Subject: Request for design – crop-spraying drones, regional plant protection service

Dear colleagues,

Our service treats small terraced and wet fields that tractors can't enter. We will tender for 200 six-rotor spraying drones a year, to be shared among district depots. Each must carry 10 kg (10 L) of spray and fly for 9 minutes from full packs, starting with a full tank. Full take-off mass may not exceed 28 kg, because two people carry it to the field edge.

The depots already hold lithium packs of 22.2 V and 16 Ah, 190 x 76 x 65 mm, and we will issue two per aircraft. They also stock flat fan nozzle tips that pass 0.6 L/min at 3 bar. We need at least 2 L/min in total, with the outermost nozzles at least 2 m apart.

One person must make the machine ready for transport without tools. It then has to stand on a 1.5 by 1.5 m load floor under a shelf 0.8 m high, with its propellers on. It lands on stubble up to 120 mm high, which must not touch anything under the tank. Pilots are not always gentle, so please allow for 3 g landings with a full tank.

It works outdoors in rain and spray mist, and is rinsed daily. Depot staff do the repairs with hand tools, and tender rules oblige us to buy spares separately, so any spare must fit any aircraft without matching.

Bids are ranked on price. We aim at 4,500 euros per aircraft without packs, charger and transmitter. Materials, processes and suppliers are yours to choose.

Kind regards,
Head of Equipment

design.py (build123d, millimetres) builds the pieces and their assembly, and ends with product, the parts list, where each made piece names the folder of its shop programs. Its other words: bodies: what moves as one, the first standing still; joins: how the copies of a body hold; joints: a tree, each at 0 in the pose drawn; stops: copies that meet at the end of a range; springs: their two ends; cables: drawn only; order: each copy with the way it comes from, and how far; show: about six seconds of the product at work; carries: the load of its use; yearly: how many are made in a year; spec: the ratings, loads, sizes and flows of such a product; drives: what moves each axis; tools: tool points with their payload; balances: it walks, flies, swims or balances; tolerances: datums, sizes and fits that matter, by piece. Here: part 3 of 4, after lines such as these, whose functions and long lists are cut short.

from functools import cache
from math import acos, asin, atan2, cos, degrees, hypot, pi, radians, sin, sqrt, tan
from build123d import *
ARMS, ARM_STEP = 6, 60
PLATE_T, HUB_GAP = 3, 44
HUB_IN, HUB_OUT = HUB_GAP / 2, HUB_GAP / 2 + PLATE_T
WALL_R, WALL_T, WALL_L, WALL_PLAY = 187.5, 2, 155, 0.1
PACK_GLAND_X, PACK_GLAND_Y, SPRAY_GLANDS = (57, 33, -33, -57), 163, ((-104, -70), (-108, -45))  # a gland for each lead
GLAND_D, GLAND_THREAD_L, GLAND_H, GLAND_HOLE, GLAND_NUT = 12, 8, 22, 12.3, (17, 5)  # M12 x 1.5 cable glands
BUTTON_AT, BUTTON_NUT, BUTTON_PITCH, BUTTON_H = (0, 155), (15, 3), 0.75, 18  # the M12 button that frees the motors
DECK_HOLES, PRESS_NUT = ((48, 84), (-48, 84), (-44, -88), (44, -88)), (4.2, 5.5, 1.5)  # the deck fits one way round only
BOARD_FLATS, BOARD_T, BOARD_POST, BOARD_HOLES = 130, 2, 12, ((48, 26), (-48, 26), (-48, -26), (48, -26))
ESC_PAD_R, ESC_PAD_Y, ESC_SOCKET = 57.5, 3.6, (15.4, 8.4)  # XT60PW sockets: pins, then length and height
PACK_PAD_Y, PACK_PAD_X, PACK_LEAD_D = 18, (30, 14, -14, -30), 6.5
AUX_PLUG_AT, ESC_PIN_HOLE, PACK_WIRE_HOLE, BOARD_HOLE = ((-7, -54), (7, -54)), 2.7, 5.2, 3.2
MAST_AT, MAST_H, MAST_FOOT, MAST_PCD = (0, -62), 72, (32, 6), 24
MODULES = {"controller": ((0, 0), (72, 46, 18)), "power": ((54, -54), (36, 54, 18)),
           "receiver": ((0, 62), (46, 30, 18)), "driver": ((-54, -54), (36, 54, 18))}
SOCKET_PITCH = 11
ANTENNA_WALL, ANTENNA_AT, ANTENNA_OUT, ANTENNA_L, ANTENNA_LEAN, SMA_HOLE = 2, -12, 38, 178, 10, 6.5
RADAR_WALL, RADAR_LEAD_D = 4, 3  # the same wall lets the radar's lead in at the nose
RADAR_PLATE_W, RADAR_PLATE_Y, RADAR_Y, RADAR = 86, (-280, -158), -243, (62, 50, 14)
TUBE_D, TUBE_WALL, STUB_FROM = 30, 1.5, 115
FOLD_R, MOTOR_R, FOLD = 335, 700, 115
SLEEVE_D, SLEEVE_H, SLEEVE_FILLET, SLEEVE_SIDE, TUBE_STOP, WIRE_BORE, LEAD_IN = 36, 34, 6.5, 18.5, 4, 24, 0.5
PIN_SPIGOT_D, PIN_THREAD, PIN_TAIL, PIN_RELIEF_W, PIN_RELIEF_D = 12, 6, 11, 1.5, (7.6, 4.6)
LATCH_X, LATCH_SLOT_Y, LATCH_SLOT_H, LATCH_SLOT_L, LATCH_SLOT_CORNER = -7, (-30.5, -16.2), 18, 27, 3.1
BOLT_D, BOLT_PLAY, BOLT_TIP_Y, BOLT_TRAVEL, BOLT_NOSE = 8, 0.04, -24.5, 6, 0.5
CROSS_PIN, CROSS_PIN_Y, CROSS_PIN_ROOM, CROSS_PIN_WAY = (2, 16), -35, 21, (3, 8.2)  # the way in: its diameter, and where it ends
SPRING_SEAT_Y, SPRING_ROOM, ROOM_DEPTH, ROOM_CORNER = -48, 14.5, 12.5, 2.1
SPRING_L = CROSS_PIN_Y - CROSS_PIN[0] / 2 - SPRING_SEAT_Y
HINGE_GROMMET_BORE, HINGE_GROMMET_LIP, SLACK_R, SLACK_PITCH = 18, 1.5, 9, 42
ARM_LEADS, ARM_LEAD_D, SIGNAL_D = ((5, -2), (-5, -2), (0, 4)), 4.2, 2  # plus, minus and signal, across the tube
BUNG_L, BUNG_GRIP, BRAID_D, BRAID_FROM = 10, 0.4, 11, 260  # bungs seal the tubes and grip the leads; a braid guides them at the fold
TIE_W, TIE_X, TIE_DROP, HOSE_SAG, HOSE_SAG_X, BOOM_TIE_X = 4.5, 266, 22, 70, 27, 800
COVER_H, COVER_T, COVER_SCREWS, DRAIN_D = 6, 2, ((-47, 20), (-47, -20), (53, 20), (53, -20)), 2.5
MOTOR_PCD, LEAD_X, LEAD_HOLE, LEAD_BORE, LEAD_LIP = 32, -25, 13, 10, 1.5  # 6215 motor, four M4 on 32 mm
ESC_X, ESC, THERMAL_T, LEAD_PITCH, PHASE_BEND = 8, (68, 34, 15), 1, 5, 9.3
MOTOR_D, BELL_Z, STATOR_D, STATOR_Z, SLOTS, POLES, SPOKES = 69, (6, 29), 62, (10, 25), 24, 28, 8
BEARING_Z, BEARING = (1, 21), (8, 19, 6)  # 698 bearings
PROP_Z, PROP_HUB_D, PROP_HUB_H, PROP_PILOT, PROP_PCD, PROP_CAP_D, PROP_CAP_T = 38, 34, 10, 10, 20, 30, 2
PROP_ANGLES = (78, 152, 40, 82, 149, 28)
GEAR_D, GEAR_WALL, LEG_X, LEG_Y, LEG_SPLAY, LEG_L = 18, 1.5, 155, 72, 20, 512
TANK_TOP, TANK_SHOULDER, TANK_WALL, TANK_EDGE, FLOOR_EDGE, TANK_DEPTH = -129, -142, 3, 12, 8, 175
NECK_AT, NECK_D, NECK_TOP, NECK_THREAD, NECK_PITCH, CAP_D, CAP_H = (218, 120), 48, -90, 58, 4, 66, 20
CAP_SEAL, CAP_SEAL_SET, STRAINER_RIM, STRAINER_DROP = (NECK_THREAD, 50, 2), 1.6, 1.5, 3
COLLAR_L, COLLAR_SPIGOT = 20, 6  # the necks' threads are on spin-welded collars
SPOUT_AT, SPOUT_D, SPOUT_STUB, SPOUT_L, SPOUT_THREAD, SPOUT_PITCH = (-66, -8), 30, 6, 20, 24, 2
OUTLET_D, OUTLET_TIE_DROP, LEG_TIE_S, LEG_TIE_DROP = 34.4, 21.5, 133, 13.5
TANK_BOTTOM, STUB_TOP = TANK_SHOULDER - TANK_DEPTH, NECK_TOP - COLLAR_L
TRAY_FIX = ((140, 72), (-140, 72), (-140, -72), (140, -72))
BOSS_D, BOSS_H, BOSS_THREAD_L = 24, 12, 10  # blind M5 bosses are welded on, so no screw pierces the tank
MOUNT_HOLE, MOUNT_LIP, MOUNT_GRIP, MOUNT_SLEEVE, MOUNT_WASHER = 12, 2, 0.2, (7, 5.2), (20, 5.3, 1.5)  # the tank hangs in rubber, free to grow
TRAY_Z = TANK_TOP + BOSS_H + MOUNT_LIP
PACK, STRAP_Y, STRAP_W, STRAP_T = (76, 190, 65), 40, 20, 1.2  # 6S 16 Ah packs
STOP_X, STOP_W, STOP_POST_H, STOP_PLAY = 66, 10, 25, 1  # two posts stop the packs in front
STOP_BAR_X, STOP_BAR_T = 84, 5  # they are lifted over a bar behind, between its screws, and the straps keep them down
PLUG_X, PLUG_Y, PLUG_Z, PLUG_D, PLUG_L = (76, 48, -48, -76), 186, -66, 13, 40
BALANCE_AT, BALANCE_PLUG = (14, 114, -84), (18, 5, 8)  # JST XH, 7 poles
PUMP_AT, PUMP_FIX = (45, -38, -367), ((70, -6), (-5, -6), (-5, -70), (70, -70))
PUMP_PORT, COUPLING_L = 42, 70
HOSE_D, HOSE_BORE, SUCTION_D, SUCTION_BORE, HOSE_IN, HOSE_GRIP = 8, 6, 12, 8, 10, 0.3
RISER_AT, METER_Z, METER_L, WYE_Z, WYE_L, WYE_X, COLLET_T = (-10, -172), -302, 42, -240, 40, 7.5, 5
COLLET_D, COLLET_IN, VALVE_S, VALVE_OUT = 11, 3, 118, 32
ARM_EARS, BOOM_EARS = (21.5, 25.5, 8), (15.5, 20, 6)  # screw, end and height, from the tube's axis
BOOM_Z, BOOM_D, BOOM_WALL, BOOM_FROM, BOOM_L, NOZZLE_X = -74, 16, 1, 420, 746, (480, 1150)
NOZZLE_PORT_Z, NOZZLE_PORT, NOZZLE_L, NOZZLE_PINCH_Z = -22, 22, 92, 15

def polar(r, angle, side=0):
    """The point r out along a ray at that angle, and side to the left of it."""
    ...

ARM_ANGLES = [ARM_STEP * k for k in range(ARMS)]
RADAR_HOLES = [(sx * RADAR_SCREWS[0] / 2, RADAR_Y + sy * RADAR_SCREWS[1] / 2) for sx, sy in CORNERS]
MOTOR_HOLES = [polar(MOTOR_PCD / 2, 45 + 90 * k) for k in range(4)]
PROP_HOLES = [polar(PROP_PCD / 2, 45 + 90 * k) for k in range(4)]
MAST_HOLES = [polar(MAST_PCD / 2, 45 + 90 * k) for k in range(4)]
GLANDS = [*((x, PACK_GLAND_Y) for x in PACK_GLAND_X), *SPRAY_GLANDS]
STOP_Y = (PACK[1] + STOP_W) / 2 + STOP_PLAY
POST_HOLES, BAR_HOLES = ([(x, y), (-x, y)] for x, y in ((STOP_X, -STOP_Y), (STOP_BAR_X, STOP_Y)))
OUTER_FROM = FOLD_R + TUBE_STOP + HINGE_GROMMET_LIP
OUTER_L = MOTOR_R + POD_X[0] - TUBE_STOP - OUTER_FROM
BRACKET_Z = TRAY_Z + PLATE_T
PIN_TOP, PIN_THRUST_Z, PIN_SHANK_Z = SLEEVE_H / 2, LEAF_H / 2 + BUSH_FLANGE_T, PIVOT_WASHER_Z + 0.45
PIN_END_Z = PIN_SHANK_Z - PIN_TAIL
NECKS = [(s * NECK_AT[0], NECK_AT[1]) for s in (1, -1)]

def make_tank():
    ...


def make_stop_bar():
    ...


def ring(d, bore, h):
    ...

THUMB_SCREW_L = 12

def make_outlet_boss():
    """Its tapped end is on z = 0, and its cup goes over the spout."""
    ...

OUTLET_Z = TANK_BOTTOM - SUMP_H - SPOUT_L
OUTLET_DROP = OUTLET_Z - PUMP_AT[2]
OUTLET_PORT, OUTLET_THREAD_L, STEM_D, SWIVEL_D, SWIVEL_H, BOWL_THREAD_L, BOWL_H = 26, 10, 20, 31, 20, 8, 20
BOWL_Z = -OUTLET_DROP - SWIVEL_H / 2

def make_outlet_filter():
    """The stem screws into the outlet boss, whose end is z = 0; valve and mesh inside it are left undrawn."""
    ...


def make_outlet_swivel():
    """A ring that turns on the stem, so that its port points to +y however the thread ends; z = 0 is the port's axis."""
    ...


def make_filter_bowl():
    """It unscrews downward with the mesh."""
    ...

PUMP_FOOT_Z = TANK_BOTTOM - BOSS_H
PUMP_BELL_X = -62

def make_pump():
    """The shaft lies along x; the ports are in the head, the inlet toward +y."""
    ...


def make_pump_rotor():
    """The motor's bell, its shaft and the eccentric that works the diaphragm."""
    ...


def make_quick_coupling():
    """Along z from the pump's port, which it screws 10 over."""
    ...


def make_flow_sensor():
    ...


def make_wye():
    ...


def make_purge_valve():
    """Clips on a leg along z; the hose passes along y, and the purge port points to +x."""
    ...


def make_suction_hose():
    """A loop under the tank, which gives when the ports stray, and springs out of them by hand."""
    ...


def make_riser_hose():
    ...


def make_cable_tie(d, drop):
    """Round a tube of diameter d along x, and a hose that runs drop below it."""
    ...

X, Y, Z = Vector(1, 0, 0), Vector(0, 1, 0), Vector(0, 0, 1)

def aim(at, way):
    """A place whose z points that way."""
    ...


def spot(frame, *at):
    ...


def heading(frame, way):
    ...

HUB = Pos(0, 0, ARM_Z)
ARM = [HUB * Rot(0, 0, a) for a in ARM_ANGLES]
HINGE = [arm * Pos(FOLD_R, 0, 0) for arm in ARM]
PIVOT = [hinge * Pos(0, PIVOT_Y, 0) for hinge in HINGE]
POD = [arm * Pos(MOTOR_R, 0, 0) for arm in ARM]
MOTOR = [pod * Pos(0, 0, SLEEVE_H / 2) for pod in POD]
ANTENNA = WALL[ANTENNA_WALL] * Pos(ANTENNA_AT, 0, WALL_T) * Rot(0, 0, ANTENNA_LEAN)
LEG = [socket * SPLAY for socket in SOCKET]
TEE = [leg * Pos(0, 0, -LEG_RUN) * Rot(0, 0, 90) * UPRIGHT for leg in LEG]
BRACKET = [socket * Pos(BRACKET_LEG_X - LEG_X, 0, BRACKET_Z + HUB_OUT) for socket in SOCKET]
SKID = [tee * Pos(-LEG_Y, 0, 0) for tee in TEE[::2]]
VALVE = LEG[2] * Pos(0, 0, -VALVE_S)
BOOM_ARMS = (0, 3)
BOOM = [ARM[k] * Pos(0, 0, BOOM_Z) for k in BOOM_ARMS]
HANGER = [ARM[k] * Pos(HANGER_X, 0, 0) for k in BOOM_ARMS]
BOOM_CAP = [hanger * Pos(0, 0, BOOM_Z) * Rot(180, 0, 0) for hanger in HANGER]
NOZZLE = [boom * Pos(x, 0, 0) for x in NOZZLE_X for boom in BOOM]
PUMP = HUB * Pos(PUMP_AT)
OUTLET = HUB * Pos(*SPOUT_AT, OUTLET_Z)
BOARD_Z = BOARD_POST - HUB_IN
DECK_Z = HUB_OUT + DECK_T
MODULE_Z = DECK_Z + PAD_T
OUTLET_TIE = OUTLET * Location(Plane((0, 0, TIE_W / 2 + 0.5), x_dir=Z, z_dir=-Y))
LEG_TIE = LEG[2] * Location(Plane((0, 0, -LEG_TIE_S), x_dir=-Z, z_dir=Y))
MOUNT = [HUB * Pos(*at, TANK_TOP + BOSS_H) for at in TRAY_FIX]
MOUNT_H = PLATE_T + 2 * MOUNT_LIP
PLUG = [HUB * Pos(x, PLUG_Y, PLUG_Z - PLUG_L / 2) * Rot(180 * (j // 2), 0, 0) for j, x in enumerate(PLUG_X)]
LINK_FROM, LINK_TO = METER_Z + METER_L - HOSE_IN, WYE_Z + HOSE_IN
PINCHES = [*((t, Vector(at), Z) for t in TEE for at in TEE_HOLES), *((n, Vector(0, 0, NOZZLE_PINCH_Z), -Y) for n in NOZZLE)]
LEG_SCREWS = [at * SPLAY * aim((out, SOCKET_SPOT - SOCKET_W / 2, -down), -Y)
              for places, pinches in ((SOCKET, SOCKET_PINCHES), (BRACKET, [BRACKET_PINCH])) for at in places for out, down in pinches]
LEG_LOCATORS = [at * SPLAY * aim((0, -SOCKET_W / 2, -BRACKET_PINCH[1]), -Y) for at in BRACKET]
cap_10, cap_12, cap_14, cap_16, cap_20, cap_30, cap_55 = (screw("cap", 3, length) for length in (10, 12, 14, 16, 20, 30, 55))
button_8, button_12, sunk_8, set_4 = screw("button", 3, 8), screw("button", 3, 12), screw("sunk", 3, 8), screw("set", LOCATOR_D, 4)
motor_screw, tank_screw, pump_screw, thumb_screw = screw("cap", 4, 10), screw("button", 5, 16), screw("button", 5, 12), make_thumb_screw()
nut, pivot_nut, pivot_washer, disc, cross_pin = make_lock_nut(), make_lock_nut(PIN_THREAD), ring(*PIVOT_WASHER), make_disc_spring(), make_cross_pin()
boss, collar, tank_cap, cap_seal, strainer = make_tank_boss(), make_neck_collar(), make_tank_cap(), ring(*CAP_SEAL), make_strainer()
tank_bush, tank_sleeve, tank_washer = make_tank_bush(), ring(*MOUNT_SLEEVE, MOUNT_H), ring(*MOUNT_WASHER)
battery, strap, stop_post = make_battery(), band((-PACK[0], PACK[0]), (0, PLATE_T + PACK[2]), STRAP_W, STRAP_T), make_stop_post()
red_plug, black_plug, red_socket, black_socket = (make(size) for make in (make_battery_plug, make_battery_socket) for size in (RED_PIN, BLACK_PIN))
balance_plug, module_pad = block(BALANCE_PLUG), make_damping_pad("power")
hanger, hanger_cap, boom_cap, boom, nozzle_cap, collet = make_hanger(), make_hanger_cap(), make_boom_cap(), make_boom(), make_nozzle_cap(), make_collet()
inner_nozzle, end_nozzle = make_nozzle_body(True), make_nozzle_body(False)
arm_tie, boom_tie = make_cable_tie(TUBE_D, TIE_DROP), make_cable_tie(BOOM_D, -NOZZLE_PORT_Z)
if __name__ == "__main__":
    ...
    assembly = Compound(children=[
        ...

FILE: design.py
        *[HUB * Pos(*at, BRACKET_Z) * stop_post for at in POST_HOLES],  # Stop post
        *[HUB * aim((*at, TRAY_Z), -Z) * button_12 for at in POST_HOLES],  # Post screw, nylon patch
        HUB * Pos(0, STOP_Y, BRACKET_Z) * make_stop_bar(),  # Stop bar-1
        *[HUB * Pos(*at, BRACKET_Z + STOP_BAR_T) * button_12 for at in BAR_HOLES],  # Bar screw
        *[HUB * aim((*at, TRAY_Z), -Z) * nut for at in BAR_HOLES],  # Bar nut
        HUB * make_tank(),  # Tank-1
        *[HUB * aim((*at, z), way) * boss for places, z, way in ((TRAY_FIX, TANK_TOP, Z), (PUMP_FIX, TANK_BOTTOM, -Z)) for at in places],  # Tank boss
        *[HUB * aim((*at, z), way) * tank_bush for z, way in ((BRACKET_Z, Z), (TRAY_Z, -Z)) for at in TRAY_FIX],  # Tank bush
        *[at * tank_sleeve for at in MOUNT],  # Tank sleeve
        *[at * Pos(0, 0, MOUNT_H) * tank_washer for at in MOUNT],  # Tank washer
        *[at * Pos(0, 0, MOUNT_H + MOUNT_WASHER[2]) * tank_screw for at in MOUNT],  # Tank screw, thread lock
        *[HUB * aim((*at, PUMP_FOOT_Z - PLATE_T), -Z) * pump_screw for at in PUMP_FIX],  # Pump screw, thread lock
        *[HUB * Pos(*at, STUB_TOP) * collar for at in NECKS],  # Neck collar
        *[HUB * Pos(*at, NECK_TOP - STRAINER_DROP) * strainer for at in NECKS],  # Fill strainer
        *[HUB * Pos(*at, NECK_TOP) * cap_seal for at in NECKS],  # Cap seal
        *[HUB * Pos(*at, NECK_TOP + CAP_SEAL_SET) * tank_cap for at in NECKS],  # Tank cap
        *[HUB * Pos(s * PACK[0] / 2, 0, BRACKET_Z) * battery for s in (1, -1)],  # Battery
        *[HUB * Pos(0, s * STRAP_Y, TRAY_Z) * strap for s in (1, -1)],  # Battery strap
        *[at * red_plug for at in PLUG[0::2]],  # Red plug
        *[at * red_socket for at in PLUG[0::2]],  # Red socket
        *[at * black_plug for at in PLUG[1::2]],  # Black plug
        *[at * black_socket for at in PLUG[1::2]],  # Black socket
        *[HUB * Pos(s * BALANCE_AT[0], *BALANCE_AT[1:]) * balance_plug for s in (1, -1)],  # Balance plug
        OUTLET * make_outlet_boss(),  # Outlet boss-1
        OUTLET * make_outlet_filter(),  # Outlet filter-1
        OUTLET * Pos(0, 0, -OUTLET_DROP) * make_outlet_swivel(),  # Outlet swivel-1
        OUTLET * Pos(0, 0, BOWL_Z) * make_filter_bowl(),  # Filter bowl-1
        LEG_TIE * make_cable_tie(GEAR_D, LEG_TIE_DROP),  # Leg tie-1
        OUTLET_TIE * make_cable_tie(OUTLET_D, OUTLET_TIE_DROP),  # Outlet tie-1
        HUB * make_suction_hose(),  # Suction hose-1
        PUMP * make_pump(),  # Pump-1
        PUMP * make_pump_rotor(),  # Pump rotor-1
        PUMP * aim(-PUMP_PORT * Y, -Y) * make_quick_coupling(),  # Quick coupling-1
        HUB * make_riser_hose(),  # Riser hose-1
        HUB * Pos(*RISER_AT, METER_Z) * make_flow_sensor(),  # Flow sensor-1
        HUB * Pos(*RISER_AT, LINK_FROM) * ring(HOSE_D, HOSE_BORE, LINK_TO - LINK_FROM),  # Link hose-1
        HUB * Pos(*RISER_AT, WYE_Z) * make_wye(),  # Y fitting-1
        VALVE * make_purge_valve(),  # Purge valve-1
        *[HUB * Pos(RISER_AT[0] + s * WYE_X, RISER_AT[1], WYE_Z + WYE_L) * collet for s in (1, -1)],  # Y collet
        HUB * Pos(*RISER_AT, METER_Z + METER_L) * collet,  # Sensor collet-1
        VALVE * aim(VALVE_OUT * X, X) * collet,  # Valve collet-1
        *[at * hanger for at in HANGER],  # Hanger
        *[at * hanger_cap for at in HANGER],  # Hanger cap
        *[at * Pos(0, s * ARM_EARS[0], ARM_EARS[2]) * cap_16 for at in HANGER for s in (1, -1)],  # Hanger screw, thread lock
        *[at * boom_cap for at in BOOM_CAP],  # Boom cap
        *[at * Pos(0, s * BOOM_EARS[0], BOOM_EARS[2]) * thumb_screw for at in BOOM_CAP for s in (1, -1)],  # Thumb screw, nylon patch
        *[at * Pos(BOOM_FROM, 0, 0) * boom for at in BOOM],  # Spray boom
        *[at * inner_nozzle for at in NOZZLE[:2]],  # Inner nozzle body
        *[at * end_nozzle for at in NOZZLE[2:]],  # End nozzle body
        *[at * Pos(0, 0, -NOZZLE_L) * nozzle_cap for at in NOZZLE],  # Nozzle cap
        *[ARM[k] * Pos(TIE_X, 0, 0) * arm_tie for k in BOOM_ARMS],  # Arm tie
        *[at * Pos(BOOM_TIE_X, 0, 0) * boom_tie for at in BOOM],  # Boom tie
    ])


# ---- The product

def each(name, first, count=None):
    """Copies 1 to first, or count copies on from the one after first."""
    return [f"{name}-{n + 1}" for n in (range(first) if count is None else range(first, first + count))]


def made(folder, material, finish, **more):
    return {"folder": folder, "material": material, "finish": finish, **more}


def bought(name, finish, material, grams, **more):
    return {"bought": name, "finish": finish, "material": material, "grams": grams, **more}


def thread(d, pitch, start, end, male=False):
    return {"male": male, "d": d, "pitch": pitch, "from": list(start), "to": list(end)}


CARBON = "phenolic laminate"
ALUMINIUM, CARBON_LOOK, ANODISED, BLACK, CLEAR_HOSE = "aluminium 6061-T6", "#2b2c30 plastic", "black anodised", "#18181a plastic", "#e8e6d6 plastic"
MOTOR_NAME = "brushless outrunner motor 6215, 170 rpm/V, 44.4 V 1500 W, sensorless"
PUMP_NAME = "brushless motor with diaphragm pump head on rubber feet, 12 V 48 W, 2.5 L/min at 3.5 bar, sensorless"
WYE_NAME, SENSOR_NAME, VALVE_NAME = "push-in Y fitting 8 mm", "flow sensor 5 V, 0.3 to 6 L/min, push-in 8 mm", "push-in purge valve 8 mm with tube clip"
FILTER_NAME = "tank outlet M24 x 2 with FKM seals, swivel push-in port 12 mm, 50 mesh filter bowl, and a valve that shuts while the bowl is off"
RED_PLUG_NAME, BLACK_PLUG_NAME = "anti-spark shrouded bullet plug and socket 8 mm, 250 A, red", "shrouded bullet plug and socket 9 mm, 250 A, black"
NOZZLE_THREAD = [thread(16, 1.5, (0, 0, -NOZZLE_L), (0, 0, 10 - NOZZLE_L), True)]

pieces = {
    "Bottom plate": made("bottom_plate", CARBON, CARBON_LOOK), "Top plate": made("top_plate", CARBON, CARBON_LOOK),
    "Side wall": made("side_wall", CARBON, CARBON_LOOK), "Antenna wall": made("antenna_wall", CARBON, CARBON_LOOK),
    "Radar plate": made("radar_plate", CARBON, CARBON_LOOK), "Battery tray": made("battery_tray", CARBON, CARBON_LOOK),
    "Avionics deck": made("avionics_deck", CARBON, CARBON_LOOK), "Stop bar": made("stop_bar", CARBON, CARBON_LOOK),
    "Arm stub": made("arm_stub", CARBON, CARBON_LOOK), "Arm tube": made("arm_tube", CARBON, CARBON_LOOK),
    "Leg": made("leg", ALUMINIUM, ANODISED), "Skid": made("skid", ALUMINIUM, ANODISED), "Spray boom": made("boom", CARBON, CARBON_LOOK),
    "Root clamp": made("root_clamp", ALUMINIUM, ANODISED), "Leg socket": made("leg_socket", ALUMINIUM, ANODISED),
    "Root socket": made("root_socket", ALUMINIUM, ANODISED), "Tank bracket": made("tank_bracket", ALUMINIUM, ANODISED),
    "Inner hinge": made("inner_hinge", ALUMINIUM, ANODISED), "Outer hinge": made("outer_hinge", ALUMINIUM, ANODISED),
    "Motor mount": made("motor_mount", ALUMINIUM, ANODISED), "Pod cover": made("pod_cover", ALUMINIUM, ANODISED),
    "Propeller cap": made("propeller_cap", ALUMINIUM, ANODISED), "Hanger": made("hanger", ALUMINIUM, ANODISED),
    "Hanger cap": made("hanger_cap", ALUMINIUM, ANODISED), "Boom cap": made("boom_cap", ALUMINIUM, ANODISED),
    # Pivot, bushes, latch bolt and the tongue's ramp are put together with waterproof grease.
    "Pivot pin": made("pivot_pin", "stainless steel 303", "stainless steel", threads=[thread(PIN_THREAD, 1, (0, 0, PIN_END_Z), (0, 0, PIN_SHANK_Z - PIN_RELIEF_W), True)]),
    "Pivot bush": made("pivot_bush", "phosphor bronze", "bronze"),
    "Latch bolt": made("latch_bolt", "stainless steel 420", "stainless steel"), "Latch spring": made("latch_spring", "stainless steel 304", "stainless steel"),
    "Dome": made("dome", "ASA", "#060608 gloss plastic"), "Dome gasket": made("dome_gasket", "foam", "black foam"),
    "Power board": made("power_board", "FR4", "green plastic"),
    "Tee shell": made("tee_shell", "PA6-GF30", BLACK),
    "Skid sleeve": made("skid_sleeve", "foam", "#e8243c plastic"),
    "Tank": made("tank", "HDPE", "#ececea plastic"),
    # Next to ASA and ABS, which liquid thread lock cracks, the screws carry a nylon patch.
    **{name: {"bought": size, "finish": "stainless steel"} for name, size in {
        "Clamp screw": "ISO4762 M3x55", "Clamp nut": "ISO10511 M3", "Root screw, thread lock": "ISO4762 M3x10",
        "Root pinch screw, thread lock": "ISO4762 M3x12", "Spacer screw, thread lock": "ISO10642 M3x8",
        "Board screw, thread lock": "ISO7380 M3x8", "Deck screw, thread lock": "ISO7380 M3x8", "Radar screw, nylon patch": "ISO7380 M3x8",
        "Radar plate screw": "ISO7380 M3x12", "Radar plate nut": "ISO10511 M3", "Pivot washer": "ISO7089 M6", "Pivot nut": "ISO7040 M6",
        "Hinge screw, thread lock": "ISO4762 M3x12", "Mount screw, thread lock": "ISO4762 M3x12", "Cover screw, thread lock": "ISO7380 M3x12",
        "Motor screw, thread lock": "ISO4762 M4x10", "Socket screw, thread lock": "ISO4762 M3x10", "Leg screw, thread lock": "ISO4762 M3x16",
        "Pinch screw": "ISO4762 M3x14", "Pinch washer": "ISO7089 M3", "Pinch nut": "ISO10511 M3", "Skid bolt": "ISO4762 M3x30", "Skid nut": "ISO10511 M3",
        "Bracket screw": "ISO4762 M3x14", "Bracket nut": "ISO10511 M3", "Tank screw, thread lock": "ISO7380 M5x16", "Pump screw, thread lock": "ISO7380 M5x12",
        "Mast screw, nylon patch": "ISO7380 M3x8", "Post screw, nylon patch": "ISO7380 M3x12", "Bar screw": "ISO7380 M3x12", "Bar nut": "ISO10511 M3",
        "Hanger screw, thread lock": "ISO4762 M3x16"}.items()},
    **{name: {"bought": size, "finish": "blackened steel", "material": "stainless steel"} for name, size in {
        "Dome screw, nylon patch": "ISO7380 M3x12", "Locating screw, thread lock": "ISO4026 M2x4", "Leg locating screw, thread lock": "ISO4026 M2x4",
        "Propeller screw, thread lock": "ISO4762 M3x20"}.items()},
    "Disc spring": bought("disc spring DIN 2093 A16, 16 x 8.2 x 0.9, 1.25 free", "stainless steel", "stainless steel", 1),
    "Latch pin": bought("slotted spring pin ISO 8752 2 x 16", "stainless steel", "stainless steel", 0.3),
    "Thumb screw, nylon patch": bought("knurled thumb screw DIN 464 M4 x 12", "blackened steel", "stainless steel", 8,
                                       threads=[thread(4, 0.7, (0, 0, 0), (0, 0, -THUMB_SCREW_L), True)]),
    "Stop post": bought("round acetal spacer M3, 10 x 25, tapped through", BLACK, "acetal (POM)", 2.5, threads=[thread(3, 0.5, (0, 0, 0), (0, 0, STOP_POST_H))]),
    "Tank bush": bought("flanged anti-vibration bush 20 x 7 for a 12 mm hole", "black rubber", "rubber EPDM", 0.8),
    "Tank sleeve": bought("round spacer 7 x 5.2 x 7", "stainless steel", "stainless steel", 1),
    "Tank washer": bought("large washer M5, 20 x 5.3 x 1.5", "stainless steel", "stainless steel", 3.4),
    "Dome washer": bought("large washer M3, 9 x 3.2 x 0.8", "blackened steel", "stainless steel", 0.3),
    "Dome sleeve": bought("round spacer 5 x 3.2 x 4", ANODISED, "aluminium", 0.1),
    "Press nut": bought("knurled broaching nut M3 for laminates", "stainless steel", "stainless steel", 0.3,
                        threads=[thread(3, 0.5, (0, 0, PRESS_NUT[2]), (0, 0, -PRESS_NUT[2]))]),
    "Hub spacer": bought("hexagon spacer M3 x 44, tapped through", ANODISED, "aluminium", 2.3, threads=[thread(3, 0.5, (0, 0, 0), (0, 0, HUB_GAP))]),
    "Board post": bought("hexagon spacer M3 x 12, tapped through", ANODISED, "aluminium", 0.6, threads=[thread(3, 0.5, (0, 0, 0), (0, 0, BOARD_POST))]),
    "Grommet": bought("cable grommet 3 mm for a 6.5 mm hole", "black rubber", "rubber EPDM", 0.3),
    "Cable gland": {"bought": "GLAND M12", "finish": BLACK, "material": "PA6"},
    "Gland nut": bought("gland lock nut M12 x 1.5", BLACK, "PA6", 1, threads=[thread(GLAND_D, 1.5, (0, 0, 0), (0, 0, GLAND_NUT[1]))]),
    "Safety button": bought("sealed push button M12 x 0.75, momentary", "green plastic", "PA6", 4,
                            threads=[thread(GLAND_D, BUTTON_PITCH, (0, 0, 0), (0, 0, BUTTON_H - 4), True)]),
    "Button nut": bought("push button nut M12 x 0.75", "brass", "brass", 2, threads=[thread(GLAND_D, BUTTON_PITCH, (0, 0, 0), (0, 0, BUTTON_NUT[1]))]),
    "Lead bung": bought("slit multi-hole cable grommet for a 27 mm bore, two 4.2 mm leads and one 2 mm", "black rubber", "rubber EPDM", 6),
    "Motor grommet": bought("cable grommet 10 mm for a 13 mm hole", "black rubber", "rubber EPDM", 0.8),
    "Hinge grommet": bought("flanged cable grommet 18 mm for a 24 mm hole", "black rubber", "rubber EPDM", 1.5),
    "Controller pad": bought("double-sided damping foam pad 68 x 42 x 2", "grey foam", "foam", 2),
    "Receiver pad": bought("double-sided damping foam pad 42 x 26 x 2", "grey foam", "foam", 0.8),
    "Damping pad": bought("double-sided damping foam pad 50 x 32 x 2", "grey foam", "foam", 1.2),
    "Flight controller": bought("flight controller 5 V 2 W with gyroscopes, accelerometers and barometer", BLACK, "aluminium", 85),
    "Power module": bought("power module 60 V to 5 V 3 A with voltage sensing", BLACK, "aluminium", 45),
    "Radio receiver": bought("2.4 GHz radio receiver 5 V 1 W", BLACK, "ABS", 22),
    "Pump driver": bought("pump driver 60 V to 12 V 5 A, three-phase", BLACK, "aluminium", 55),
    "Satellite unit": bought("GNSS receiver and compass 5 V 0.5 W on a mast", "white plastic", "ABS", 45,
                             threads=[thread(3, 0.5, (*at, 0), (*at, MAST_FOOT[1])) for at in MAST_HOLES]),
    "Antenna": bought("2.4 GHz whip antenna with SMA bulkhead", BLACK, "TPE", 22, threads=[thread(6.35, 0.706, (0, 0, 0), (0, 0, -10), True)]),
    "Antenna nut": bought("SMA nut 1/4-36 with locking teeth", "brass", "brass", 0.5, threads=[thread(6.35, 0.706, (0, 0, 0), (0, 0, 2))]),
    "Terrain radar": bought("24 GHz terrain radar 5 V 1.5 W", BLACK, "ABS", 60,
                            threads=[thread(3, 0.5, (x, y - RADAR_Y, 0), (x, y - RADAR_Y, 6)) for x, y in RADAR_HOLES]),
    "Thermal pad": bought("adhesive thermal pad 68 x 34 x 1", "grey rubber", "silicone", 5),
    "Speed controller": bought("potted brushless speed controller 12S 80 A, current limit set to 40 A", BLACK, "aluminium", 75),
    "Motor base": bought(MOTOR_NAME, ANODISED, "aluminium", 48, threads=[thread(4, 0.7, (*at, 0), (*at, 8)) for at in MOTOR_HOLES]),
    "Motor stator": bought(MOTOR_NAME, "copper", "copper", 175), "Motor bearing": bought(MOTOR_NAME, "steel", "steel", 7),
    "Motor bell": bought(MOTOR_NAME, ANODISED, "steel", 80),
    "Motor top": bought(MOTOR_NAME, "aluminium", "aluminium", 45, threads=[thread(3, 0.5, (*at, PROP_Z), (*at, BELL_Z[1])) for at in PROP_HOLES]),
    "Propeller CCW": bought("carbon propeller 24 x 8 inch, anticlockwise", "#35363a gloss paint", "carbon fibre", 80),
    "Propeller CW": bought("carbon propeller 24 x 8 inch, clockwise", "#35363a gloss paint", "carbon fibre", 80),
    "Tank boss": bought("spin-weld boss 24 x 12 with a blind brass insert M5", "#ececea plastic", "HDPE", 6,
                        threads=[thread(5, 0.8, (0, 0, BOSS_H), (0, 0, BOSS_H - BOSS_THREAD_L))]),
    "Neck collar": bought("spin-weld filler neck 58 mm", "#ececea plastic", "HDPE", 12, threads=[thread(NECK_THREAD, NECK_PITCH, (0, 0, COLLAR_L), (0, 0, 3), True)]),

    "Fill strainer": bought("strainer basket for a 58 mm neck", "white plastic", "PP", 7),
    "Cap seal": bought("flat seal 58 x 50 x 2", "black rubber", "rubber FKM", 2.5),
    "Tank cap": bought("vented screw cap 58 mm", "#e4e6ec plastic", "PP", 20, threads=[thread(NECK_THREAD, NECK_PITCH, (0, 0, -CAP_SEAL[2]), (0, 0, 3 - CAP_H))]),
    # Flight packs have no board that could cut the supply in the air: the power module watches their voltage, and the charger their cells.
    "Battery": bought("lithium polymer battery 6S 22.2 V 16 Ah 15C, 30C in bursts", "#26282c plastic", "lithium polymer", 1950),
    "Balance plug": bought("balance plug JST XH, 7 poles", "white plastic", "PA6", 1),
    "Battery strap": bought("hook-and-loop strap 20 mm", "black fabric", "fabric", 8),
    # Each brass contact is drawn as one with its thin nylon shroud
    "Red plug": bought(RED_PLUG_NAME, "red plastic", "brass", 10), "Red socket": bought(RED_PLUG_NAME, "red plastic", "brass", 10),
    "Black plug": bought(BLACK_PLUG_NAME, BLACK, "brass", 10), "Black socket": bought(BLACK_PLUG_NAME, BLACK, "brass", 10),
    "Outlet boss": bought("spin-weld boss M24 x 2", "#ececea plastic", "HDPE", 7, threads=[thread(SPOUT_THREAD, SPOUT_PITCH, (0, 0, 0), (0, 0, SPOUT_L - SPOUT_STUB))]),
    "Outlet filter": bought(FILTER_NAME, BLACK, "PP", 16, threads=[thread(SPOUT_THREAD, SPOUT_PITCH, (0, 0, 0), (0, 0, OUTLET_THREAD_L), True),
                                                                   thread(STEM_D, 1.5, (0, 0, BOWL_Z), (0, 0, BOWL_Z - BOWL_THREAD_L), True)]),
    "Outlet swivel": bought(FILTER_NAME, BLACK, "PP", 9),
    "Filter bowl": bought(FILTER_NAME, BLACK, "PP", 8, threads=[thread(STEM_D, 1.5, (0, 0, 0), (0, 0, -BOWL_THREAD_L - 2))]),
    "Suction hose": bought("polyurethane hose 12 x 8", CLEAR_HOSE, "TPU", 17),
    "Riser hose": bought("polyurethane hose 8 x 6, black", BLACK, "TPU", 4), "Link hose": bought("polyurethane hose 8 x 6", CLEAR_HOSE, "TPU", 1),
    "Pump": bought(PUMP_NAME, "#4a4f4a plastic", "PA6-GF30", 240, threads=[thread(16, 1.5, (0, -PUMP_PORT, 0), (0, 10 - PUMP_PORT, 0), True)]),
    "Pump rotor": bought(PUMP_NAME, ANODISED, "steel", 60),
    "Quick coupling": bought("quick hose coupling M16 x 1.5 to 8 mm", "#e8431c plastic", "PP", 28, threads=[thread(16, 1.5, (0, 0, -10), (0, 0, 0))]),
    "Flow sensor": bought(SENSOR_NAME, BLACK, "acetal (POM)", 14), "Sensor collet": bought(SENSOR_NAME, "#2c4fb0 plastic", "acetal (POM)", 0.5),
    "Y fitting": bought(WYE_NAME, BLACK, "PBT", 12), "Y collet": bought(WYE_NAME, "#2c4fb0 plastic", "acetal (POM)", 0.5),
    "Purge valve": bought(VALVE_NAME, BLACK, "PBT", 14), "Valve collet": bought(VALVE_NAME, "#2c4fb0 plastic", "acetal (POM)", 0.5),
    "Inner nozzle body": bought("anti-drip nozzle body with 16 mm boom clamp, two 8 mm ports", BLACK, "PP", 42, threads=NOZZLE_THREAD),
    "End nozzle body": bought("anti-drip nozzle body with 16 mm boom clamp, one 8 mm port", BLACK, "PP", 40, threads=NOZZLE_THREAD),
    "Nozzle cap": bought("flat fan nozzle 110-015 in its cap, 0.6 L/min at 3 bar", "#14964a plastic", "acetal (POM)", 8, threads=[thread(16, 1.5, (0, 0, 0), (0, 0, 10))]),
    "Arm tie": bought("cable tie 4.5 x 200", "white plastic", "PA6", 1), "Boom tie": bought("cable tie 4.5 x 150", BLACK, "PA6", 1),
    "Leg tie": bought("cable tie 4.5 x 150", BLACK, "PA6", 1), "Outlet tie": bought("cable tie 4.5 x 200", BLACK, "PA6", 1),
}

bodies = {"frame": [], "pump rotor": ["Pump rotor-1"]}
joins, joints, stops, springs, drives, cables, order = [], [], [], [], [], [], []


def put(copies, frame=None, way=None, travel=None, **more):
    step = {"put": [copies] if isinstance(copies, str) else copies, **more}
    return step | {"from": heading(frame, way), "travel": travel} if frame is not None else step


def group(name, *steps):
    order.append({"group": name, "steps": list(steps)})
    return "@" + name


def pinch(*numbers):
    """The steps for pinch screws with their washers and nuts."""
    return [put(copy, PINCHES[n][0], s * PINCHES[n][2], travel) for n in numbers for copy, s, travel in zip(pinch_set(n), (1, 1, -1, -1), (6, 16, 7, 7))]


def pinch_set(n):
    return f"Pinch washer-{2 * n + 1}", f"Pinch screw-{n + 1}", f"Pinch washer-{2 * n + 2}", f"Pinch nut-{n + 1}"


def skid_steps(n, tees):
    """Skid n goes on when the legs stand: the inner shells, the skid, the outer shells, and only then bolts and pinch screws."""
    at, bolts = TEE[tees[0]], [2 * j + i for j in tees for i in (1, 2)]
    skid = group(f"skid {n + 1}", put(f"Skid-{n + 1}"), put(f"Skid sleeve-{2 * n + 1}", SKID[n], X, 125), put(f"Skid sleeve-{2 * n + 2}", SKID[n], -X, 125))
    return [put([f"Tee shell-{2 * j + 2}" for j in tees], at, -Z, 25), put(skid, at, Z, 40), put([f"Tee shell-{2 * j + 1}" for j in tees], at, Z, 25),
            put([f"Skid bolt-{i}" for i in bolts], at, Z, 32), put([f"Skid nut-{i}" for i in bolts], at, -Z, 6), *pinch(*(i - 1 for i in bolts))]


def run(body, frame, *points):
    """Points of a cable on one body: (place, direction) in that frame."""
    return [[body, spot(frame, *at), heading(frame, way)] for at, way in points]


def cable(d, finish, *runs):
    cables.append({"d": d, "finish": finish, "through": [point for part in runs for point in part]})


def in_line(k):
    """The turn of rotor k that lays its blades along its arm."""
    return (ARM_ANGLES[k % ARMS] - PROP_ANGLES[k % ARMS] + 90) % 180 - 90


def motor_parts(k):
    return [f"Motor {part}-{k + 1}" for part in ("base", "stator", "bell", "top")] + each("Motor bearing", 2 * k, 2)


def propeller(k):
    return f"Propeller {'CW' if k % 2 else 'CCW'}-{k // 2 + 1}"


# An arm folds all the way only when the arms ahead of it have begun to fold, with the blades turned along the arms.
AHEAD_FOLD = (110, 85, 30)

for k, n in enumerate(range(1, ARMS + 1)):
    inner_k, outer_k, bolt_k, cross_k = (f"{name}-{n}" for name in ("Inner hinge", "Outer hinge", "Latch bolt", "Latch pin"))
    stub_k, tube_k, mount_k, cover_k, pad_k, esc_k = (f"{name}-{n}" for name in ("Arm stub", "Arm tube", "Motor mount", "Pod cover", "Thermal pad", "Speed controller"))
    bushes, fold_screws, locators = each("Pivot bush", 2 * k, 2), each("Hinge screw, thread lock", 4 * k, 4), each("Locating screw, thread lock", 4 * k, 4)
    liners, bungs, discs, grommet_k = each("Hinge grommet", 2 * k, 2), each("Lead bung", 2 * k, 2), each("Disc spring", 2 * k, 2), f"Motor grommet-{n}"
    mount_screws, cover_screws, motor_screws = (each(name, 4 * k, 4) for name in ("Mount screw, thread lock", "Cover screw, thread lock", "Motor screw, thread lock"))
    bodies[f"arm {n}"] = [outer_k, tube_k, mount_k, cover_k, pad_k, esc_k, grommet_k, liners[1], bungs[1], *bushes, *fold_screws[2:], *locators[2:], *mount_screws, *cover_screws, *motor_screws,
                          *(part for part in motor_parts(k) if part.split()[1][:3] not in ("bel", "top"))]
    bodies[f"rotor {n}"] = [f"Motor bell-{n}", f"Motor top-{n}", propeller(k), f"Propeller cap-{n}", *each("Propeller screw, thread lock", 4 * k, 4)]
    bodies[f"latch {n}"] = [bolt_k, cross_k]
    joins += [*([c, stub_k, "clamp"] for c in (f"Root clamp-{n}", f"Root clamp-{ARMS + n}", f"Root socket-{n}", inner_k)),
              [outer_k, tube_k, "clamp"], [mount_k, tube_k, "clamp"], *([bush_k, outer_k, "press"] for bush_k in bushes),
              [bungs[0], stub_k, "press"], [bungs[1], tube_k, "press"], [cross_k, bolt_k, "press"],
              [grommet_k, mount_k, "snap"], [pad_k, cover_k, "glue"], [esc_k, pad_k, "glue"]]  # the pad is self-adhesive
    after = {f"rotor {(k + j) % ARMS + 1}": in_line(k + j) for j in range(ARMS - 1)}
    for j, angle in reversed(list(enumerate(AHEAD_FOLD, 1))):
        after |= {f"latch {(k + j) % ARMS + 1}": BOLT_TRAVEL, f"fold {(k + j) % ARMS + 1}": angle}
    joints += [
        {"name": f"latch {n}", "type": "slide", "on": "frame", "moves": f"latch {n}", "at": spot(HINGE[k], LATCH_X, CROSS_PIN_Y, 0),
         "axis": heading(HINGE[k], -Y), "range": [0, BOLT_TRAVEL]},
        {"name": f"fold {n}", "type": "hinge", "on": "frame", "moves": f"arm {n}", "at": spot(PIVOT[k], 0, 0, 0), "axis": [0, 0, 1], "range": [0, FOLD],
         "after": after | {f"latch {n}": BOLT_TRAVEL}, "holds_by": [bushes[1], inner_k]},  # the bolt locks the arm spread; elsewhere the pivot's friction holds it
        {"name": f"rotor {n}", "type": "hinge", "on": f"arm {n}", "moves": f"rotor {n}", "at": spot(MOTOR[k], 0, 0, BEARING_Z[1]), "axis": [0, 0, 1]}]
    stops += [{"joint": f"{joint} {n}", "at": at, "between": [part, inner_k]} for joint, part, ends in (("fold", outer_k, (0, FOLD)), ("latch", cross_k, (0, BOLT_TRAVEL))) for at in ends]
    springs.append({"copy": f"Latch spring-{n}", "from": ["frame", spot(HINGE[k], LATCH_X, SPRING_SEAT_Y, 0)], "to": [f"latch {n}", spot(HINGE[k], LATCH_X, SPRING_SEAT_Y + SPRING_L, 0)]})
    drives.append({"joint": f"rotor {n}", "by": [f"Motor stator-{n}", f"Motor bell-{n}"], "rated": 1.3, "peak": 2.2, "speed": 33000, "brake": False})
    at, pulled = ARM[k], [BOLT_TRAVEL * v for v in heading(ARM[k], -Y)]
    leaf = group(f"leaf {n}", put(outer_k), put(bushes[0], at, Z, 20), put(bushes[1], at, -Z, 20))
    lid = group(f"lid {n}", put(cover_k), put(pad_k, at, Z, 8), put(esc_k, at, Z, 8))
    pod = group(f"pod {n}", put(mount_k), put(grommet_k, at, Z, 8), put(motor_parts(k), at, Z, 10), put(motor_screws, at, -Z, 45), put(lid, at, -Z, 20), put(cover_screws, at, -Z, 14))
    stub = group(f"stub {n}", put(stub_k), put(bungs[0], at, -X, 12))
    outer = group(f"tube {n}", put(tube_k), put(bungs[1], at, -X, 12))
    group(f"arm {n}", put(inner_k), put(f"Latch spring-{n}", at, X, 14), put(bolt_k, at, -Y, 28), put(cross_k, at, Z, 28),
          put(leaf, at, X, 30, aside={bolt_k: pulled, cross_k: pulled}), put(f"Pivot pin-{n}", at, Z, 50),
          *(put(part, at, -Z, 14) for part in (*discs, f"Pivot washer-{n}", f"Pivot nut-{n}")),
          put(liners[0], at, -X, 58), put(liners[1], at, X, 58), put(stub, at, -X, 55), put(f"Root socket-{n}", at, -X, 120), put(outer, at, X, 55),
          put(pod, at, X, 55), put(locators[:1], at, Y, 6), put(locators[1:], at, -Y, 6), put([f"Root pinch screw, thread lock-{n}", *fold_screws, *mount_screws], at, Z, 24))

joints.append({"name": "pump", "type": "hinge", "on": "frame", "moves": "pump rotor", "at": spot(PUMP, PUMP_BELL_X, 0, 0), "axis": [1, 0, 0]})
drives.append({"joint": "pump", "by": ["Pump-1", "Pump rotor-1"], "rated": 0.1, "peak": 0.2, "speed": 21000, "brake": False})
modules = {"Flight controller-1": "Controller pad-1", "Radio receiver-1": "Receiver pad-1", "Power module-1": "Damping pad-1", "Pump driver-1": "Damping pad-2"}
walls = each("Side wall", 4) + each("Antenna wall", 2)
joins += [*([f"{part}-{n}", f"Leg-{n}", "clamp"] for n in range(1, 5) for part in ("Leg socket", "Tank bracket")),
          *([shell, f"Leg-{j + 1}", "clamp"] for j in range(4) for shell in each("Tee shell", 2 * j, 2)),
          *([f"Skid sleeve-{n + 1}", f"Skid-{n // 2 + 1}", "press"] for n in range(4)),
          ["Grommet-1", "Antenna wall-2", "snap"], *([part, "Battery tray-1", "press"] for part in each("Tank bush", 8)),
          *([part, "Top plate-1", "press"] for part in each("Press nut", 4)),
          # The walls are set in polyurethane sealant, which also fills the slots and runs up their ends at the root sockets.
          *([part, plate, "glue"] for part in walls for plate in ("Bottom plate-1", "Top plate-1")),
          *([pad, part, "glue"] for module, pad in modules.items() for part in (module, "Avionics deck-1")),
          *([part, "Tank-1", "weld"] for part in (*each("Neck collar", 2), *each("Tank boss", 8), "Outlet boss-1")),  # spin welds
          ["Leg tie-1", "Leg-3", "tie"], ["Outlet tie-1", "Outlet boss-1", "tie"],
          ["Dome gasket-1", "Top plate-1", "glue"], ["Purge valve-1", "Leg-3", "clamp"],  # the gasket is self-adhesive, and the valve's clip springs round the leg
          # The collets come in their fittings, where they are captive but free to be pushed
          ["Valve collet-1", "Purge valve-1", "press"], ["Sensor collet-1", "Flow sensor-1", "press"], *([part, "Y fitting-1", "press"] for part in each("Y collet", 2)),
          *([tie, part, "tie"] for tie in each("Battery strap", 2) for part in (*each("Battery", 2), "Battery tray-1")),
          # A toothed collet and an O-ring inside each push-in port hold and seal its hose; flow sensor and Y hang in their hoses
          *([line, part, "press"] for line, ends in (("Suction hose-1", ("Pump-1", "Outlet swivel-1")), ("Riser hose-1", ("Quick coupling-1", "Flow sensor-1")),
                                                     ("Link hose-1", ("Flow sensor-1", "Y fitting-1"))) for part in ends)]

tray = group("tray", put("Battery tray-1"), put(each("Tank bush", 4), HUB, Z, 8), put(each("Tank bush", 4, 4), HUB, -Z, 8),
             put([*each("Tank bracket", 4), *each("Stop post", 2), "Stop bar-1"], HUB, Z, 10), put(each("Bracket screw", 8) + each("Bar screw", 2), HUB, Z, 18),
             put(each("Bracket nut", 8) + each("Bar nut", 2) + each("Post screw, nylon patch", 2), HUB, -Z, 14))
pump = group("pump", put(["Pump-1", "Pump rotor-1"]), put("Quick coupling-1", HUB, -Y, 14))
floor = group("hub floor", put("Bottom plate-1"), put(each("Cable gland", len(GLANDS)), HUB, Z, 10), put(each("Gland nut", len(GLANDS)), HUB, -Z, 8),
              put("Safety button-1", HUB, -Z, 22), put("Button nut-1", HUB, Z, 18),
              put(each("Hub spacer", 6) + each("Board post", 4), HUB, Z, 10),
              put(each("Spacer screw, thread lock", 6) + each("Board screw, thread lock", 4), HUB, -Z, 10),
              put("Radar plate-1", HUB, -Z, 10), put(each("Radar plate screw", 2), HUB, -Z, 14), put(each("Radar plate nut", 2), HUB, Z, 10),
              put("Terrain radar-1", HUB, Z, 10), put(each("Radar screw, nylon patch", 4), HUB, -Z, 8))
aerial = group("antenna wall", put("Antenna wall-1"), put("Antenna-1", ANTENNA, Z, 14), put("Antenna nut-1", ANTENNA, -Z, 12))
nose = group("nose wall", put("Antenna wall-2"), put("Grommet-1", HUB, -Y, 6))
valve = group("purge valve", put("Purge valve-1"), put("Valve collet-1", VALVE, X, 6))
riser = group("riser", put("Riser hose-1"), put("Flow sensor-1", HUB, Z, 14), put("Sensor collet-1", HUB, Z, 6), put("Link hose-1", HUB, Z, 20),
              put("Y fitting-1", HUB, Z, 14), put("Y collet-1", HUB, Z, 6), put("Y collet-2", HUB, Z, 6))
tank = group("tank", put("Tank-1"), put(each("Neck collar", 2), HUB, Z, 10), put("Outlet boss-1", HUB, -Z, 10), put(each("Tank boss", 4), HUB, Z, 10),
             put(each("Tank boss", 4, 4), HUB, -Z, 10), put(["Outlet filter-1", "Outlet swivel-1", "Filter bowl-1"], HUB, -Z, 16),
             put(pump, HUB, -Z, 20), put(each("Pump screw, thread lock", 4), HUB, -Z, 14), put("Suction hose-1", HUB, Y, 14), put("Outlet tie-1", in_place="tied"))
roof = group("hub roof", put("Top plate-1"), put(each("Press nut", 4), HUB, -Z, 6), put("Dome gasket-1", HUB, Z, 10))
deck = group("deck", put("Avionics deck-1"), put("Satellite unit-1", HUB, Z, 10), put(each("Mast screw, nylon patch", 4), HUB, -Z, 10),
             put(list(modules.values()), HUB, Z, 10), put(list(modules), HUB, Z, 20))
leg_screws = [put(f"Leg screw, thread lock-{j + 1}", at, Z, 24) for j, at in enumerate(LEG_SCREWS)]
order += [
    # Each leg goes down through its bracket until the locating screw finds its hole; the sockets are pinched only when they are on the plate.
    put(tray), *(step for j in range(4) for step in (put(f"Leg-{j + 1}", LEG[j], Z, LEG_L), put(f"Leg locating screw, thread lock-{j + 1}", LEG_LOCATORS[j], Z, 6))),
    *leg_screws[-len(BRACKET):], put(tank, HUB, -Z, 460), put(each("Tank sleeve", 4), HUB, Z, 10), put(each("Tank washer", 4), HUB, Z, 6), put(each("Tank screw, thread lock", 4), HUB, Z, 18),
    put(valve, VALVE, -Z, LEG_L), put("Leg tie-1", in_place="tied"), *(put(f"Leg socket-{j + 1}", LEG[j], Z, 42) for j in range(4)),
    put(floor, HUB, Z, 40), put(each("Socket screw, thread lock", 16), HUB, Z, 12), *leg_screws[:-len(BRACKET)],
    *skid_steps(0, (0, 3)), *skid_steps(1, (1, 2)),
    put(each("Root clamp", ARMS), HUB, Z, 30), put([f"@arm {n + 1}" for n in range(ARMS)], HUB, Z, 90), put(each("Root screw, thread lock", 2 * ARMS), HUB, -Z, 20),
    put(each("Root clamp", ARMS, ARMS), HUB, Z, 30),
    put(each("Side wall", 4), HUB, Z, 50), put(aerial, HUB, Z, 50), put(nose, HUB, Z, 50), put(roof, HUB, Z, 200),
    put(each("Root screw, thread lock", 2 * ARMS, 2 * ARMS), HUB, Z, 12), put(each("Clamp screw", 2 * ARMS), HUB, Z, 58), put(each("Clamp nut", 2 * ARMS), HUB, -Z, 8),
    put("Power board-1", HUB, Z, 60), put(each("Board screw, thread lock", 4, 4), HUB, Z, 10),
    put(deck, HUB, Z, 20), put(each("Deck screw, thread lock", 4), HUB, Z, 10),
    put("Dome-1", HUB, Z, 200), put(each("Dome sleeve", 6), HUB, Z, 8), put(each("Dome washer", 6), HUB, Z, 8), put(each("Dome screw, nylon patch", 6), HUB, Z, 14),
    put(riser, HUB, -Y, 40)]
for j, k in enumerate(BOOM_ARMS):
    boom_j, near, far = (f"{name}-{j + 1}" for name in ("Spray boom", "Inner nozzle body", "End nozzle body"))
    hanger_j, arm_cap, boom_cap, caps = f"Hanger-{j + 1}", f"Hanger cap-{j + 1}", f"Boom cap-{j + 1}", [f"Nozzle cap-{j + 1}", f"Nozzle cap-{j + 3}"]
    cap_screws, thumb_screws, fasteners = each("Hanger screw, thread lock", 2 * j, 2), each("Thumb screw, nylon patch", 2 * j, 2), (8 + j, 10 + j)
    bodies[f"arm {k + 1}"] += [hanger_j, arm_cap, boom_cap, *cap_screws, *thumb_screws, boom_j, near, far, f"Boom tie-{j + 1}", *caps,
                               *(part for n in fasteners for part in pinch_set(n))]
    joins += [*([part, f"Arm tube-{k + 1}", "clamp"] for part in (hanger_j, arm_cap)), *([part, boom_j, "clamp"] for part in (hanger_j, boom_cap, near, far)),
              [f"Arm tie-{j + 1}", f"Arm stub-{k + 1}", "tie"], [f"Boom tie-{j + 1}", boom_j, "tie"]]
    spray = group(f"boom {j + 1}", put(boom_j), put(near, ARM[k], -X, 75), put(far, ARM[k], X, 30), *pinch(*fasteners), put(caps, HUB, -Z, 14),
                  put(f"Boom tie-{j + 1}", in_place="tied"))
    order += [put(hanger_j, HUB, -Z, 20), put(arm_cap, HUB, Z, 20), put(cap_screws, HUB, Z, 18), put(spray, HUB, -Z, 25), put(boom_cap, HUB, -Z, 12),
              put(thumb_screws, HUB, -Z, 14), put(f"Arm tie-{j + 1}", in_place="tied")]
order += [put([propeller(k) for k in range(ARMS)], HUB, Z, 20), put(each("Propeller cap", ARMS), HUB, Z, 8), put(each("Propeller screw, thread lock", 4 * ARMS), HUB, Z, 22),
          put(each("Fill strainer", 2), HUB, Z, 51), put(each("Cap seal", 2), HUB, Z, 6), put(each("Tank cap", 2), HUB, Z, 20),
          *(put(pack, path=[[0, 0, STOP_BAR_T + 2], [0, 220, 0]]) for pack in each("Battery", 2)), put(each("Battery strap", 2), in_place="tied"),
          *(put([f"{colour} plug-{n}", f"{colour} socket-{n}"], HUB, Y, 30) for colour in ("Black", "Red") for n in (1, 2)), put(each("Balance plug", 2), HUB, -Z, 4)]

# Rails
#   44.4 V, 80 A in loaded hover and 242 A at peak: two 22.2 V packs (480 A in bursts), by 8 AWG leads and 250 A plugs, in series on the power board
#     through the main fuses F3 and F4 (125 A each, in parallel). The four leads run apart, each through its own gland, and touch no carbon.
#     Each speed controller, limited to 40 A (2.2 N m), takes a 12 AWG pair from an XT60 socket behind its own 60 A fuse, F5 to F10, so that a short stops one rotor only.
#     It gives its motor three phases by bullet plugs in the pod; it needs no encoder and brakes electrically.
#   12 V, 4 A: the pump driver, fed from the board through fuse F1, runs the pump by a three-core lead.
#   5 V, 3 A: the power module, fed through fuse F2, supplies the flight controller, and through it receiver, satellite unit, radar and flow sensor.
#   The flight controller's six outputs go to the speed controllers, the seventh to the pump driver.
#   The small plugs at the leads' ends are left undrawn
#   There is no stop button or contactor: the transmitter disarms motors and pump, and the plugs isolate the packs.
#   The flight controller locks the motors at power-up and after every landing, and frees them 15 seconds after the safety button is pressed.
#   On the ground, a lost radio link stops them.
RED, DARK, SIGNAL = "#d8321e plastic", "black rubber", "white plastic"
PAD_Z, PLUG_ROW_Z = BOARD_Z + BOARD_T, MODULE_Z + MODULES["controller"][1][2] / 2
ESC_Z, ESC_END = COVER_T + THERMAL_T + ESC[2] - SLEEVE_H / 2 - COVER_H, MOTOR_R + ESC_X - ESC[0] / 2
CONTROLLER_X, CONTROLLER_Y = (v / 2 - 3 for v in MODULES["controller"][1][:2])


def through_arm(k, y, z):
    """From the stub's bung through the hinge and the arm's bung to the speed controller. Three loose turns in the stub give 85 mm of slack,
    of which the fold takes 58; the leads close up in the braid."""
    start, quarters, lean, first, close = degrees(atan2(z, y)), 12, 2 * pi * SLACK_R, STUB_FROM + BUNG_L, (0.45 * y, 0.55 * z)
    coil = [((first + n * SLACK_PITCH / 4, *polar(SLACK_R, start + 90 * n)), (SLACK_PITCH, *polar(0, start + 90 * n, lean))) for n in range(1, quarters)]
    return (run("frame", ARM[k], ((STUB_FROM - 5, y, z), X), ((first, y, z), X), *coil, ((BRAID_FROM, *close), X), ((FOLD_R - TUBE_STOP, *close), X)) +
            run(f"arm {k + 1}", ARM[k], ((OUTER_FROM, y, z), X), ((OUTER_FROM + BUNG_L, y, z), X), ((OUTER_FROM + OUTER_L, y, z - 3), X), ((ESC_END, y, ESC_Z - 5 + z / 2), X)))


for k, (side, row, window) in enumerate(((1, 0, 1), (1, 1, -1), (-1, 1, 1), (-1, 0, -1), (-1, -1, -1), (1, -1, 1))):
    for s, finish, lead in zip((1, -1), (RED, DARK), ARM_LEADS):
        cable(ARM_LEAD_D, finish, run("frame", ARM[k], ((ESC_PAD_R + ESC_SOCKET[0], s * ESC_PAD_Y, PAD_Z + ESC_SOCKET[1] / 2), X)), through_arm(k, *lead))
    cable(SIGNAL_D, SIGNAL, run("frame", HUB, ((side * CONTROLLER_X, row * SOCKET_PITCH, PLUG_ROW_Z), side * X), ((side * 50, row * SOCKET_PITCH, PLUG_ROW_Z + 1), side * X)),
          run("frame", ARM[k], ((92, window * 53, HUB_OUT), -Z), ((90, window * 32, 6), -window * Y)), through_arm(k, *ARM_LEADS[2]))
    # A stiff braided sleeve round the three leads slides in the stub's grommet, and pushes them back as the arm spreads; it is drawn solid
    cable(BRAID_D, "black fabric", run("frame", ARM[k], ((BRAID_FROM, 0, 0), X), ((FOLD_R - TUBE_STOP, 0, 0), X)), run(f"arm {k + 1}", ARM[k], ((OUTER_FROM, 0, 0), X)))
    for y in (-LEAD_PITCH, 0, LEAD_PITCH):  # the phases loop back over the controller, so that the cover can be lowered to unplug them
        x, z, r = ESC_X + ESC[0] / 2, ESC_Z, PHASE_BEND
        cable(3, DARK, run(f"arm {k + 1}", POD[k], ((x, y, z - r), X), ((x + r, y, z), Z), ((x, y, z + r), -X), ((LEAD_X + r, 0.6 * y, z + r), -X),
                           ((LEAD_X, 0.6 * y, z + 2 * r), Z), ((LEAD_X, 0.6 * y, SLEEVE_H / 2 + STATOR_Z[0]), Z)))
GLAND_TOP, GLAND_END, LEAD_Z = GLAND_H - HUB_IN, -HUB_IN - GLAND_THREAD_L, 17
for j, (pad_x, gland_x, plug_x) in enumerate(zip(PACK_PAD_X, PACK_GLAND_X, PLUG_X)):
    finish, way = (RED, DARK)[j % 2], Vector(0.5 * gland_x / PACK_GLAND_X[0], 1, 0).normalized()
    cable(PACK_LEAD_D, finish, run("frame", HUB, ((pad_x, PACK_PAD_Y, PAD_Z), Z), ((pad_x, PACK_PAD_Y + 25, LEAD_Z), Y), ((0.7 * pad_x, 90, LEAD_Z), Y),
                                   (Vector(gland_x, PACK_GLAND_Y, LEAD_Z) - 20 * way, way), ((gland_x, PACK_GLAND_Y, GLAND_TOP - 3), -Z),
                                   ((gland_x, PACK_GLAND_Y, GLAND_END), -Z), ((plug_x, PLUG_Y, PLUG_Z), -Z)))
    pack_x = plug_x * 0.7
    cable(PACK_LEAD_D, finish, run("frame", HUB, ((plug_x, PLUG_Y, PLUG_Z - PLUG_L), -Z), ((plug_x, PLUG_Y - 20, PLUG_Z - PLUG_L - 20), -Y),
                                   ((plug_x, PLUG_Y - 46, PLUG_Z - PLUG_L), (0, -0.6, 1)), ((pack_x, PACK[1] / 2, PLUG_Z - 16), -Y)))
for s in (1, -1):
    x, y, z = s * BALANCE_AT[0], BALANCE_AT[1], BALANCE_AT[2] + BALANCE_PLUG[2]
    cable(4, SIGNAL, run("frame", HUB, ((x, PACK[1] / 2, z + y - PACK[1] / 2), Y), ((x, y, z), -Z)))
for (plug_x, plug_y), s, name in zip(AUX_PLUG_AT, (-1, 1), ("driver", "power")):
    (x, y), (w, l, h) = MODULES[name]
    for shift, finish in ((-2, RED), (2, DARK)):
        cable(2, finish, run("frame", HUB, ((plug_x + shift, plug_y, PAD_Z), Z), ((plug_x + shift, plug_y - 20, 14), -Y), ((s * 12 + shift, -110, HUB_OUT), Z),
                             ((s * 34, -104 + shift, PLUG_ROW_Z + 2), s * X), ((x + shift, y - l / 2 + 3, PLUG_ROW_Z), Y)))
    cable(3, SIGNAL, run("frame", HUB, ((x - s * (w / 2 - 3), y + SOCKET_PITCH, PLUG_ROW_Z), -s * X), ((s * 2 * SOCKET_PITCH, -CONTROLLER_Y, PLUG_ROW_Z), Y)))
cable(3, DARK, run("frame", HUB, ((0, MAST_AT[1] + 12, DECK_Z + MAST_H), -Z), ((0, MAST_AT[1] + 12, 62), -Z), ((0, -CONTROLLER_Y, PLUG_ROW_Z), Y)))
cable(2, DARK, run("frame", HUB, ((2 * SOCKET_PITCH, CONTROLLER_Y, PLUG_ROW_Z), Y), ((34, 66, PLUG_ROW_Z + 4), Y), ((0, 122, HUB_OUT), -Z),
                              ((*BUTTON_AT, BUTTON_H - HUB_OUT), -Z)))
for x, finish in ((-2, DARK), (0, RED), (2, SIGNAL)):
    cable(1.5, finish, run("frame", HUB, ((x, CONTROLLER_Y, PLUG_ROW_Z), Y), ((x, 50, PLUG_ROW_Z), Y)))
cable(2, DARK, run("frame", HUB, ((-20, 62, PLUG_ROW_Z), -X), ((-80, 66, PLUG_ROW_Z + 4), -X), ((-104, 68, HUB_OUT - 2), -Z)), run("frame", ANTENNA, ((0, 0, -40), Z), ((0, 0, -10), Z)))
cable(RADAR_LEAD_D, DARK, run("frame", HUB, ((SOCKET_PITCH, -CONTROLLER_Y, PLUG_ROW_Z), -Y), ((14, -60, PLUG_ROW_Z + 6), -Y), ((0, -120, HUB_OUT), (0, -0.5, -1)),
                              ((ANTENNA_AT, -160, 0), -Y), ((ANTENNA_AT, -WALL_R - 3, 0), -Y), ((ANTENNA_AT, RADAR_Y + RADAR[1] / 2 - 3, RADAR[2] / 2 - HUB_OUT), -Y)))


def down_the_side(gland, s):
    """Through a gland beside the packs to the tie on the front left leg, and round the tank's flank to the tie on its outlet; the packs' way stays free."""
    x, y, side = SPOUT_AT[0] + 2 * s, SPOUT_AT[1] + OUTLET_TIE_DROP, 2.5 * s
    return (run("frame", HUB, ((*gland, HUB_OUT), -Z), ((*gland, GLAND_END), -Z), ((-135, -42 + side, -66), (-1, 0.2, -0.6)), ((-190, -42 + side, -115), (-0.4, -0.2, -1))) +
            run("frame", LEG_TIE, ((0, 2 * s, -LEG_TIE_DROP), X)) +
            run("frame", HUB, ((-184, -40 + side, -215), (0.2, 0.2, -1)), ((-158, -10 + side, -295), (0.6, 0.4, -1)), ((-112, 20 + side, TANK_BOTTOM - 4), (1, 0.3, -0.2)),
                ((x - 10, y + 5, OUTLET_Z + 20), (1, -0.5, -0.8)), ((x, y, OUTLET_Z + TIE_W / 2), (0.2, 0, -1))))


(driver_x, driver_y), (driver_w, _, _) = MODULES["driver"]
cable(4, DARK, run("frame", HUB, ((driver_x - driver_w / 2 + 3, driver_y, PLUG_ROW_Z), -X), ((-90, driver_y - 6, PLUG_ROW_Z + 2), (-1, -0.6, 0))),
      down_the_side(SPRAY_GLANDS[0], -1), run("frame", HUB, ((-40, 22, PUMP_AT[2] + 6), X), ((5, 2, PUMP_AT[2]), -Y), ((5, PUMP_AT[1] + 22, PUMP_AT[2]), -Y)))
cable(3, DARK, run("frame", HUB, ((-2 * SOCKET_PITCH, CONTROLLER_Y, PLUG_ROW_Z), Y), ((-45, 36, PLUG_ROW_Z + 8), -X), ((-100, -10, PLUG_ROW_Z + 8), (-0.3, -1, 0))),
      down_the_side(SPRAY_GLANDS[1], 1), run("frame", HUB, ((-42, 14, OUTLET_Z - 6), (1, -0.3, 0.3)), ((-28, -20, TANK_BOTTOM - 10), -Y), ((-25, -110, TANK_BOTTOM - 5), -Y),
                                            ((RISER_AT[0], RISER_AT[1] + 9, METER_Z + 30), -Y)))

# From the Y along each side arm to its two nozzles, the left one through the purge valve; each sags under its hinge to allow for the fold.
# These are 8 x 6 polyurethane hoses, drawn solid like the cables
for j, (k, s) in enumerate(zip(BOOM_ARMS, (1, -1))):
    x, y = RISER_AT[0] + s * WYE_X, RISER_AT[1]
    line = run("frame", HUB, ((x, y, WYE_Z + WYE_L - HOSE_IN), Z), ((x, y, WYE_Z + WYE_L + COLLET_T), Z), ((x + s * 26, y + 12, -142), (s * 0.6, 0.5, 1)),
               ((s * 85, -122, -116), (s, 0.15, 0)), ((s * 175, -122, -120), (s, 0, -0.1)))
    if s < 0:
        cable(HOSE_D, CLEAR_HOSE, line, run("frame", VALVE, ((20, 16, 0), -Y), ((20, 6, 0), -Y)))
        line = run("frame", VALVE, ((20, -6, 0), -Y), ((20, -16, 0), -Y))
    else:
        line += run("frame", HUB, ((216, -65, -124), Y))
    port_z = BOOM_Z + NOZZLE_PORT_Z
    cable(HOSE_D, CLEAR_HOSE, line, run("frame", HUB, ((s * 214, -12, -78), (0, 0.3, 1))), run("frame", ARM[k], ((TIE_X - 4, 0, -TIE_DROP), X), ((TIE_X + 4, 0, -TIE_DROP), X)),
          run("frame", HINGE[k], ((HOSE_SAG_X, 0, -HOSE_SAG), X)),
          run(f"arm {k + 1}", ARM[k], ((BOOM_FROM, 0, port_z), X), ((NOZZLE_X[0] - NOZZLE_PORT + HOSE_IN, 0, port_z), X)))
    cable(HOSE_D, CLEAR_HOSE, run(f"arm {k + 1}", ARM[k], *(((x, 0, port_z), X) for x in (NOZZLE_X[0] + NOZZLE_PORT - HOSE_IN, BOOM_TIE_X, NOZZLE_X[1] - NOZZLE_PORT + HOSE_IN))))


def all_six(joint, value):
    return {f"{joint} {k + 1}": value(k) if callable(value) else value for k in range(ARMS)}
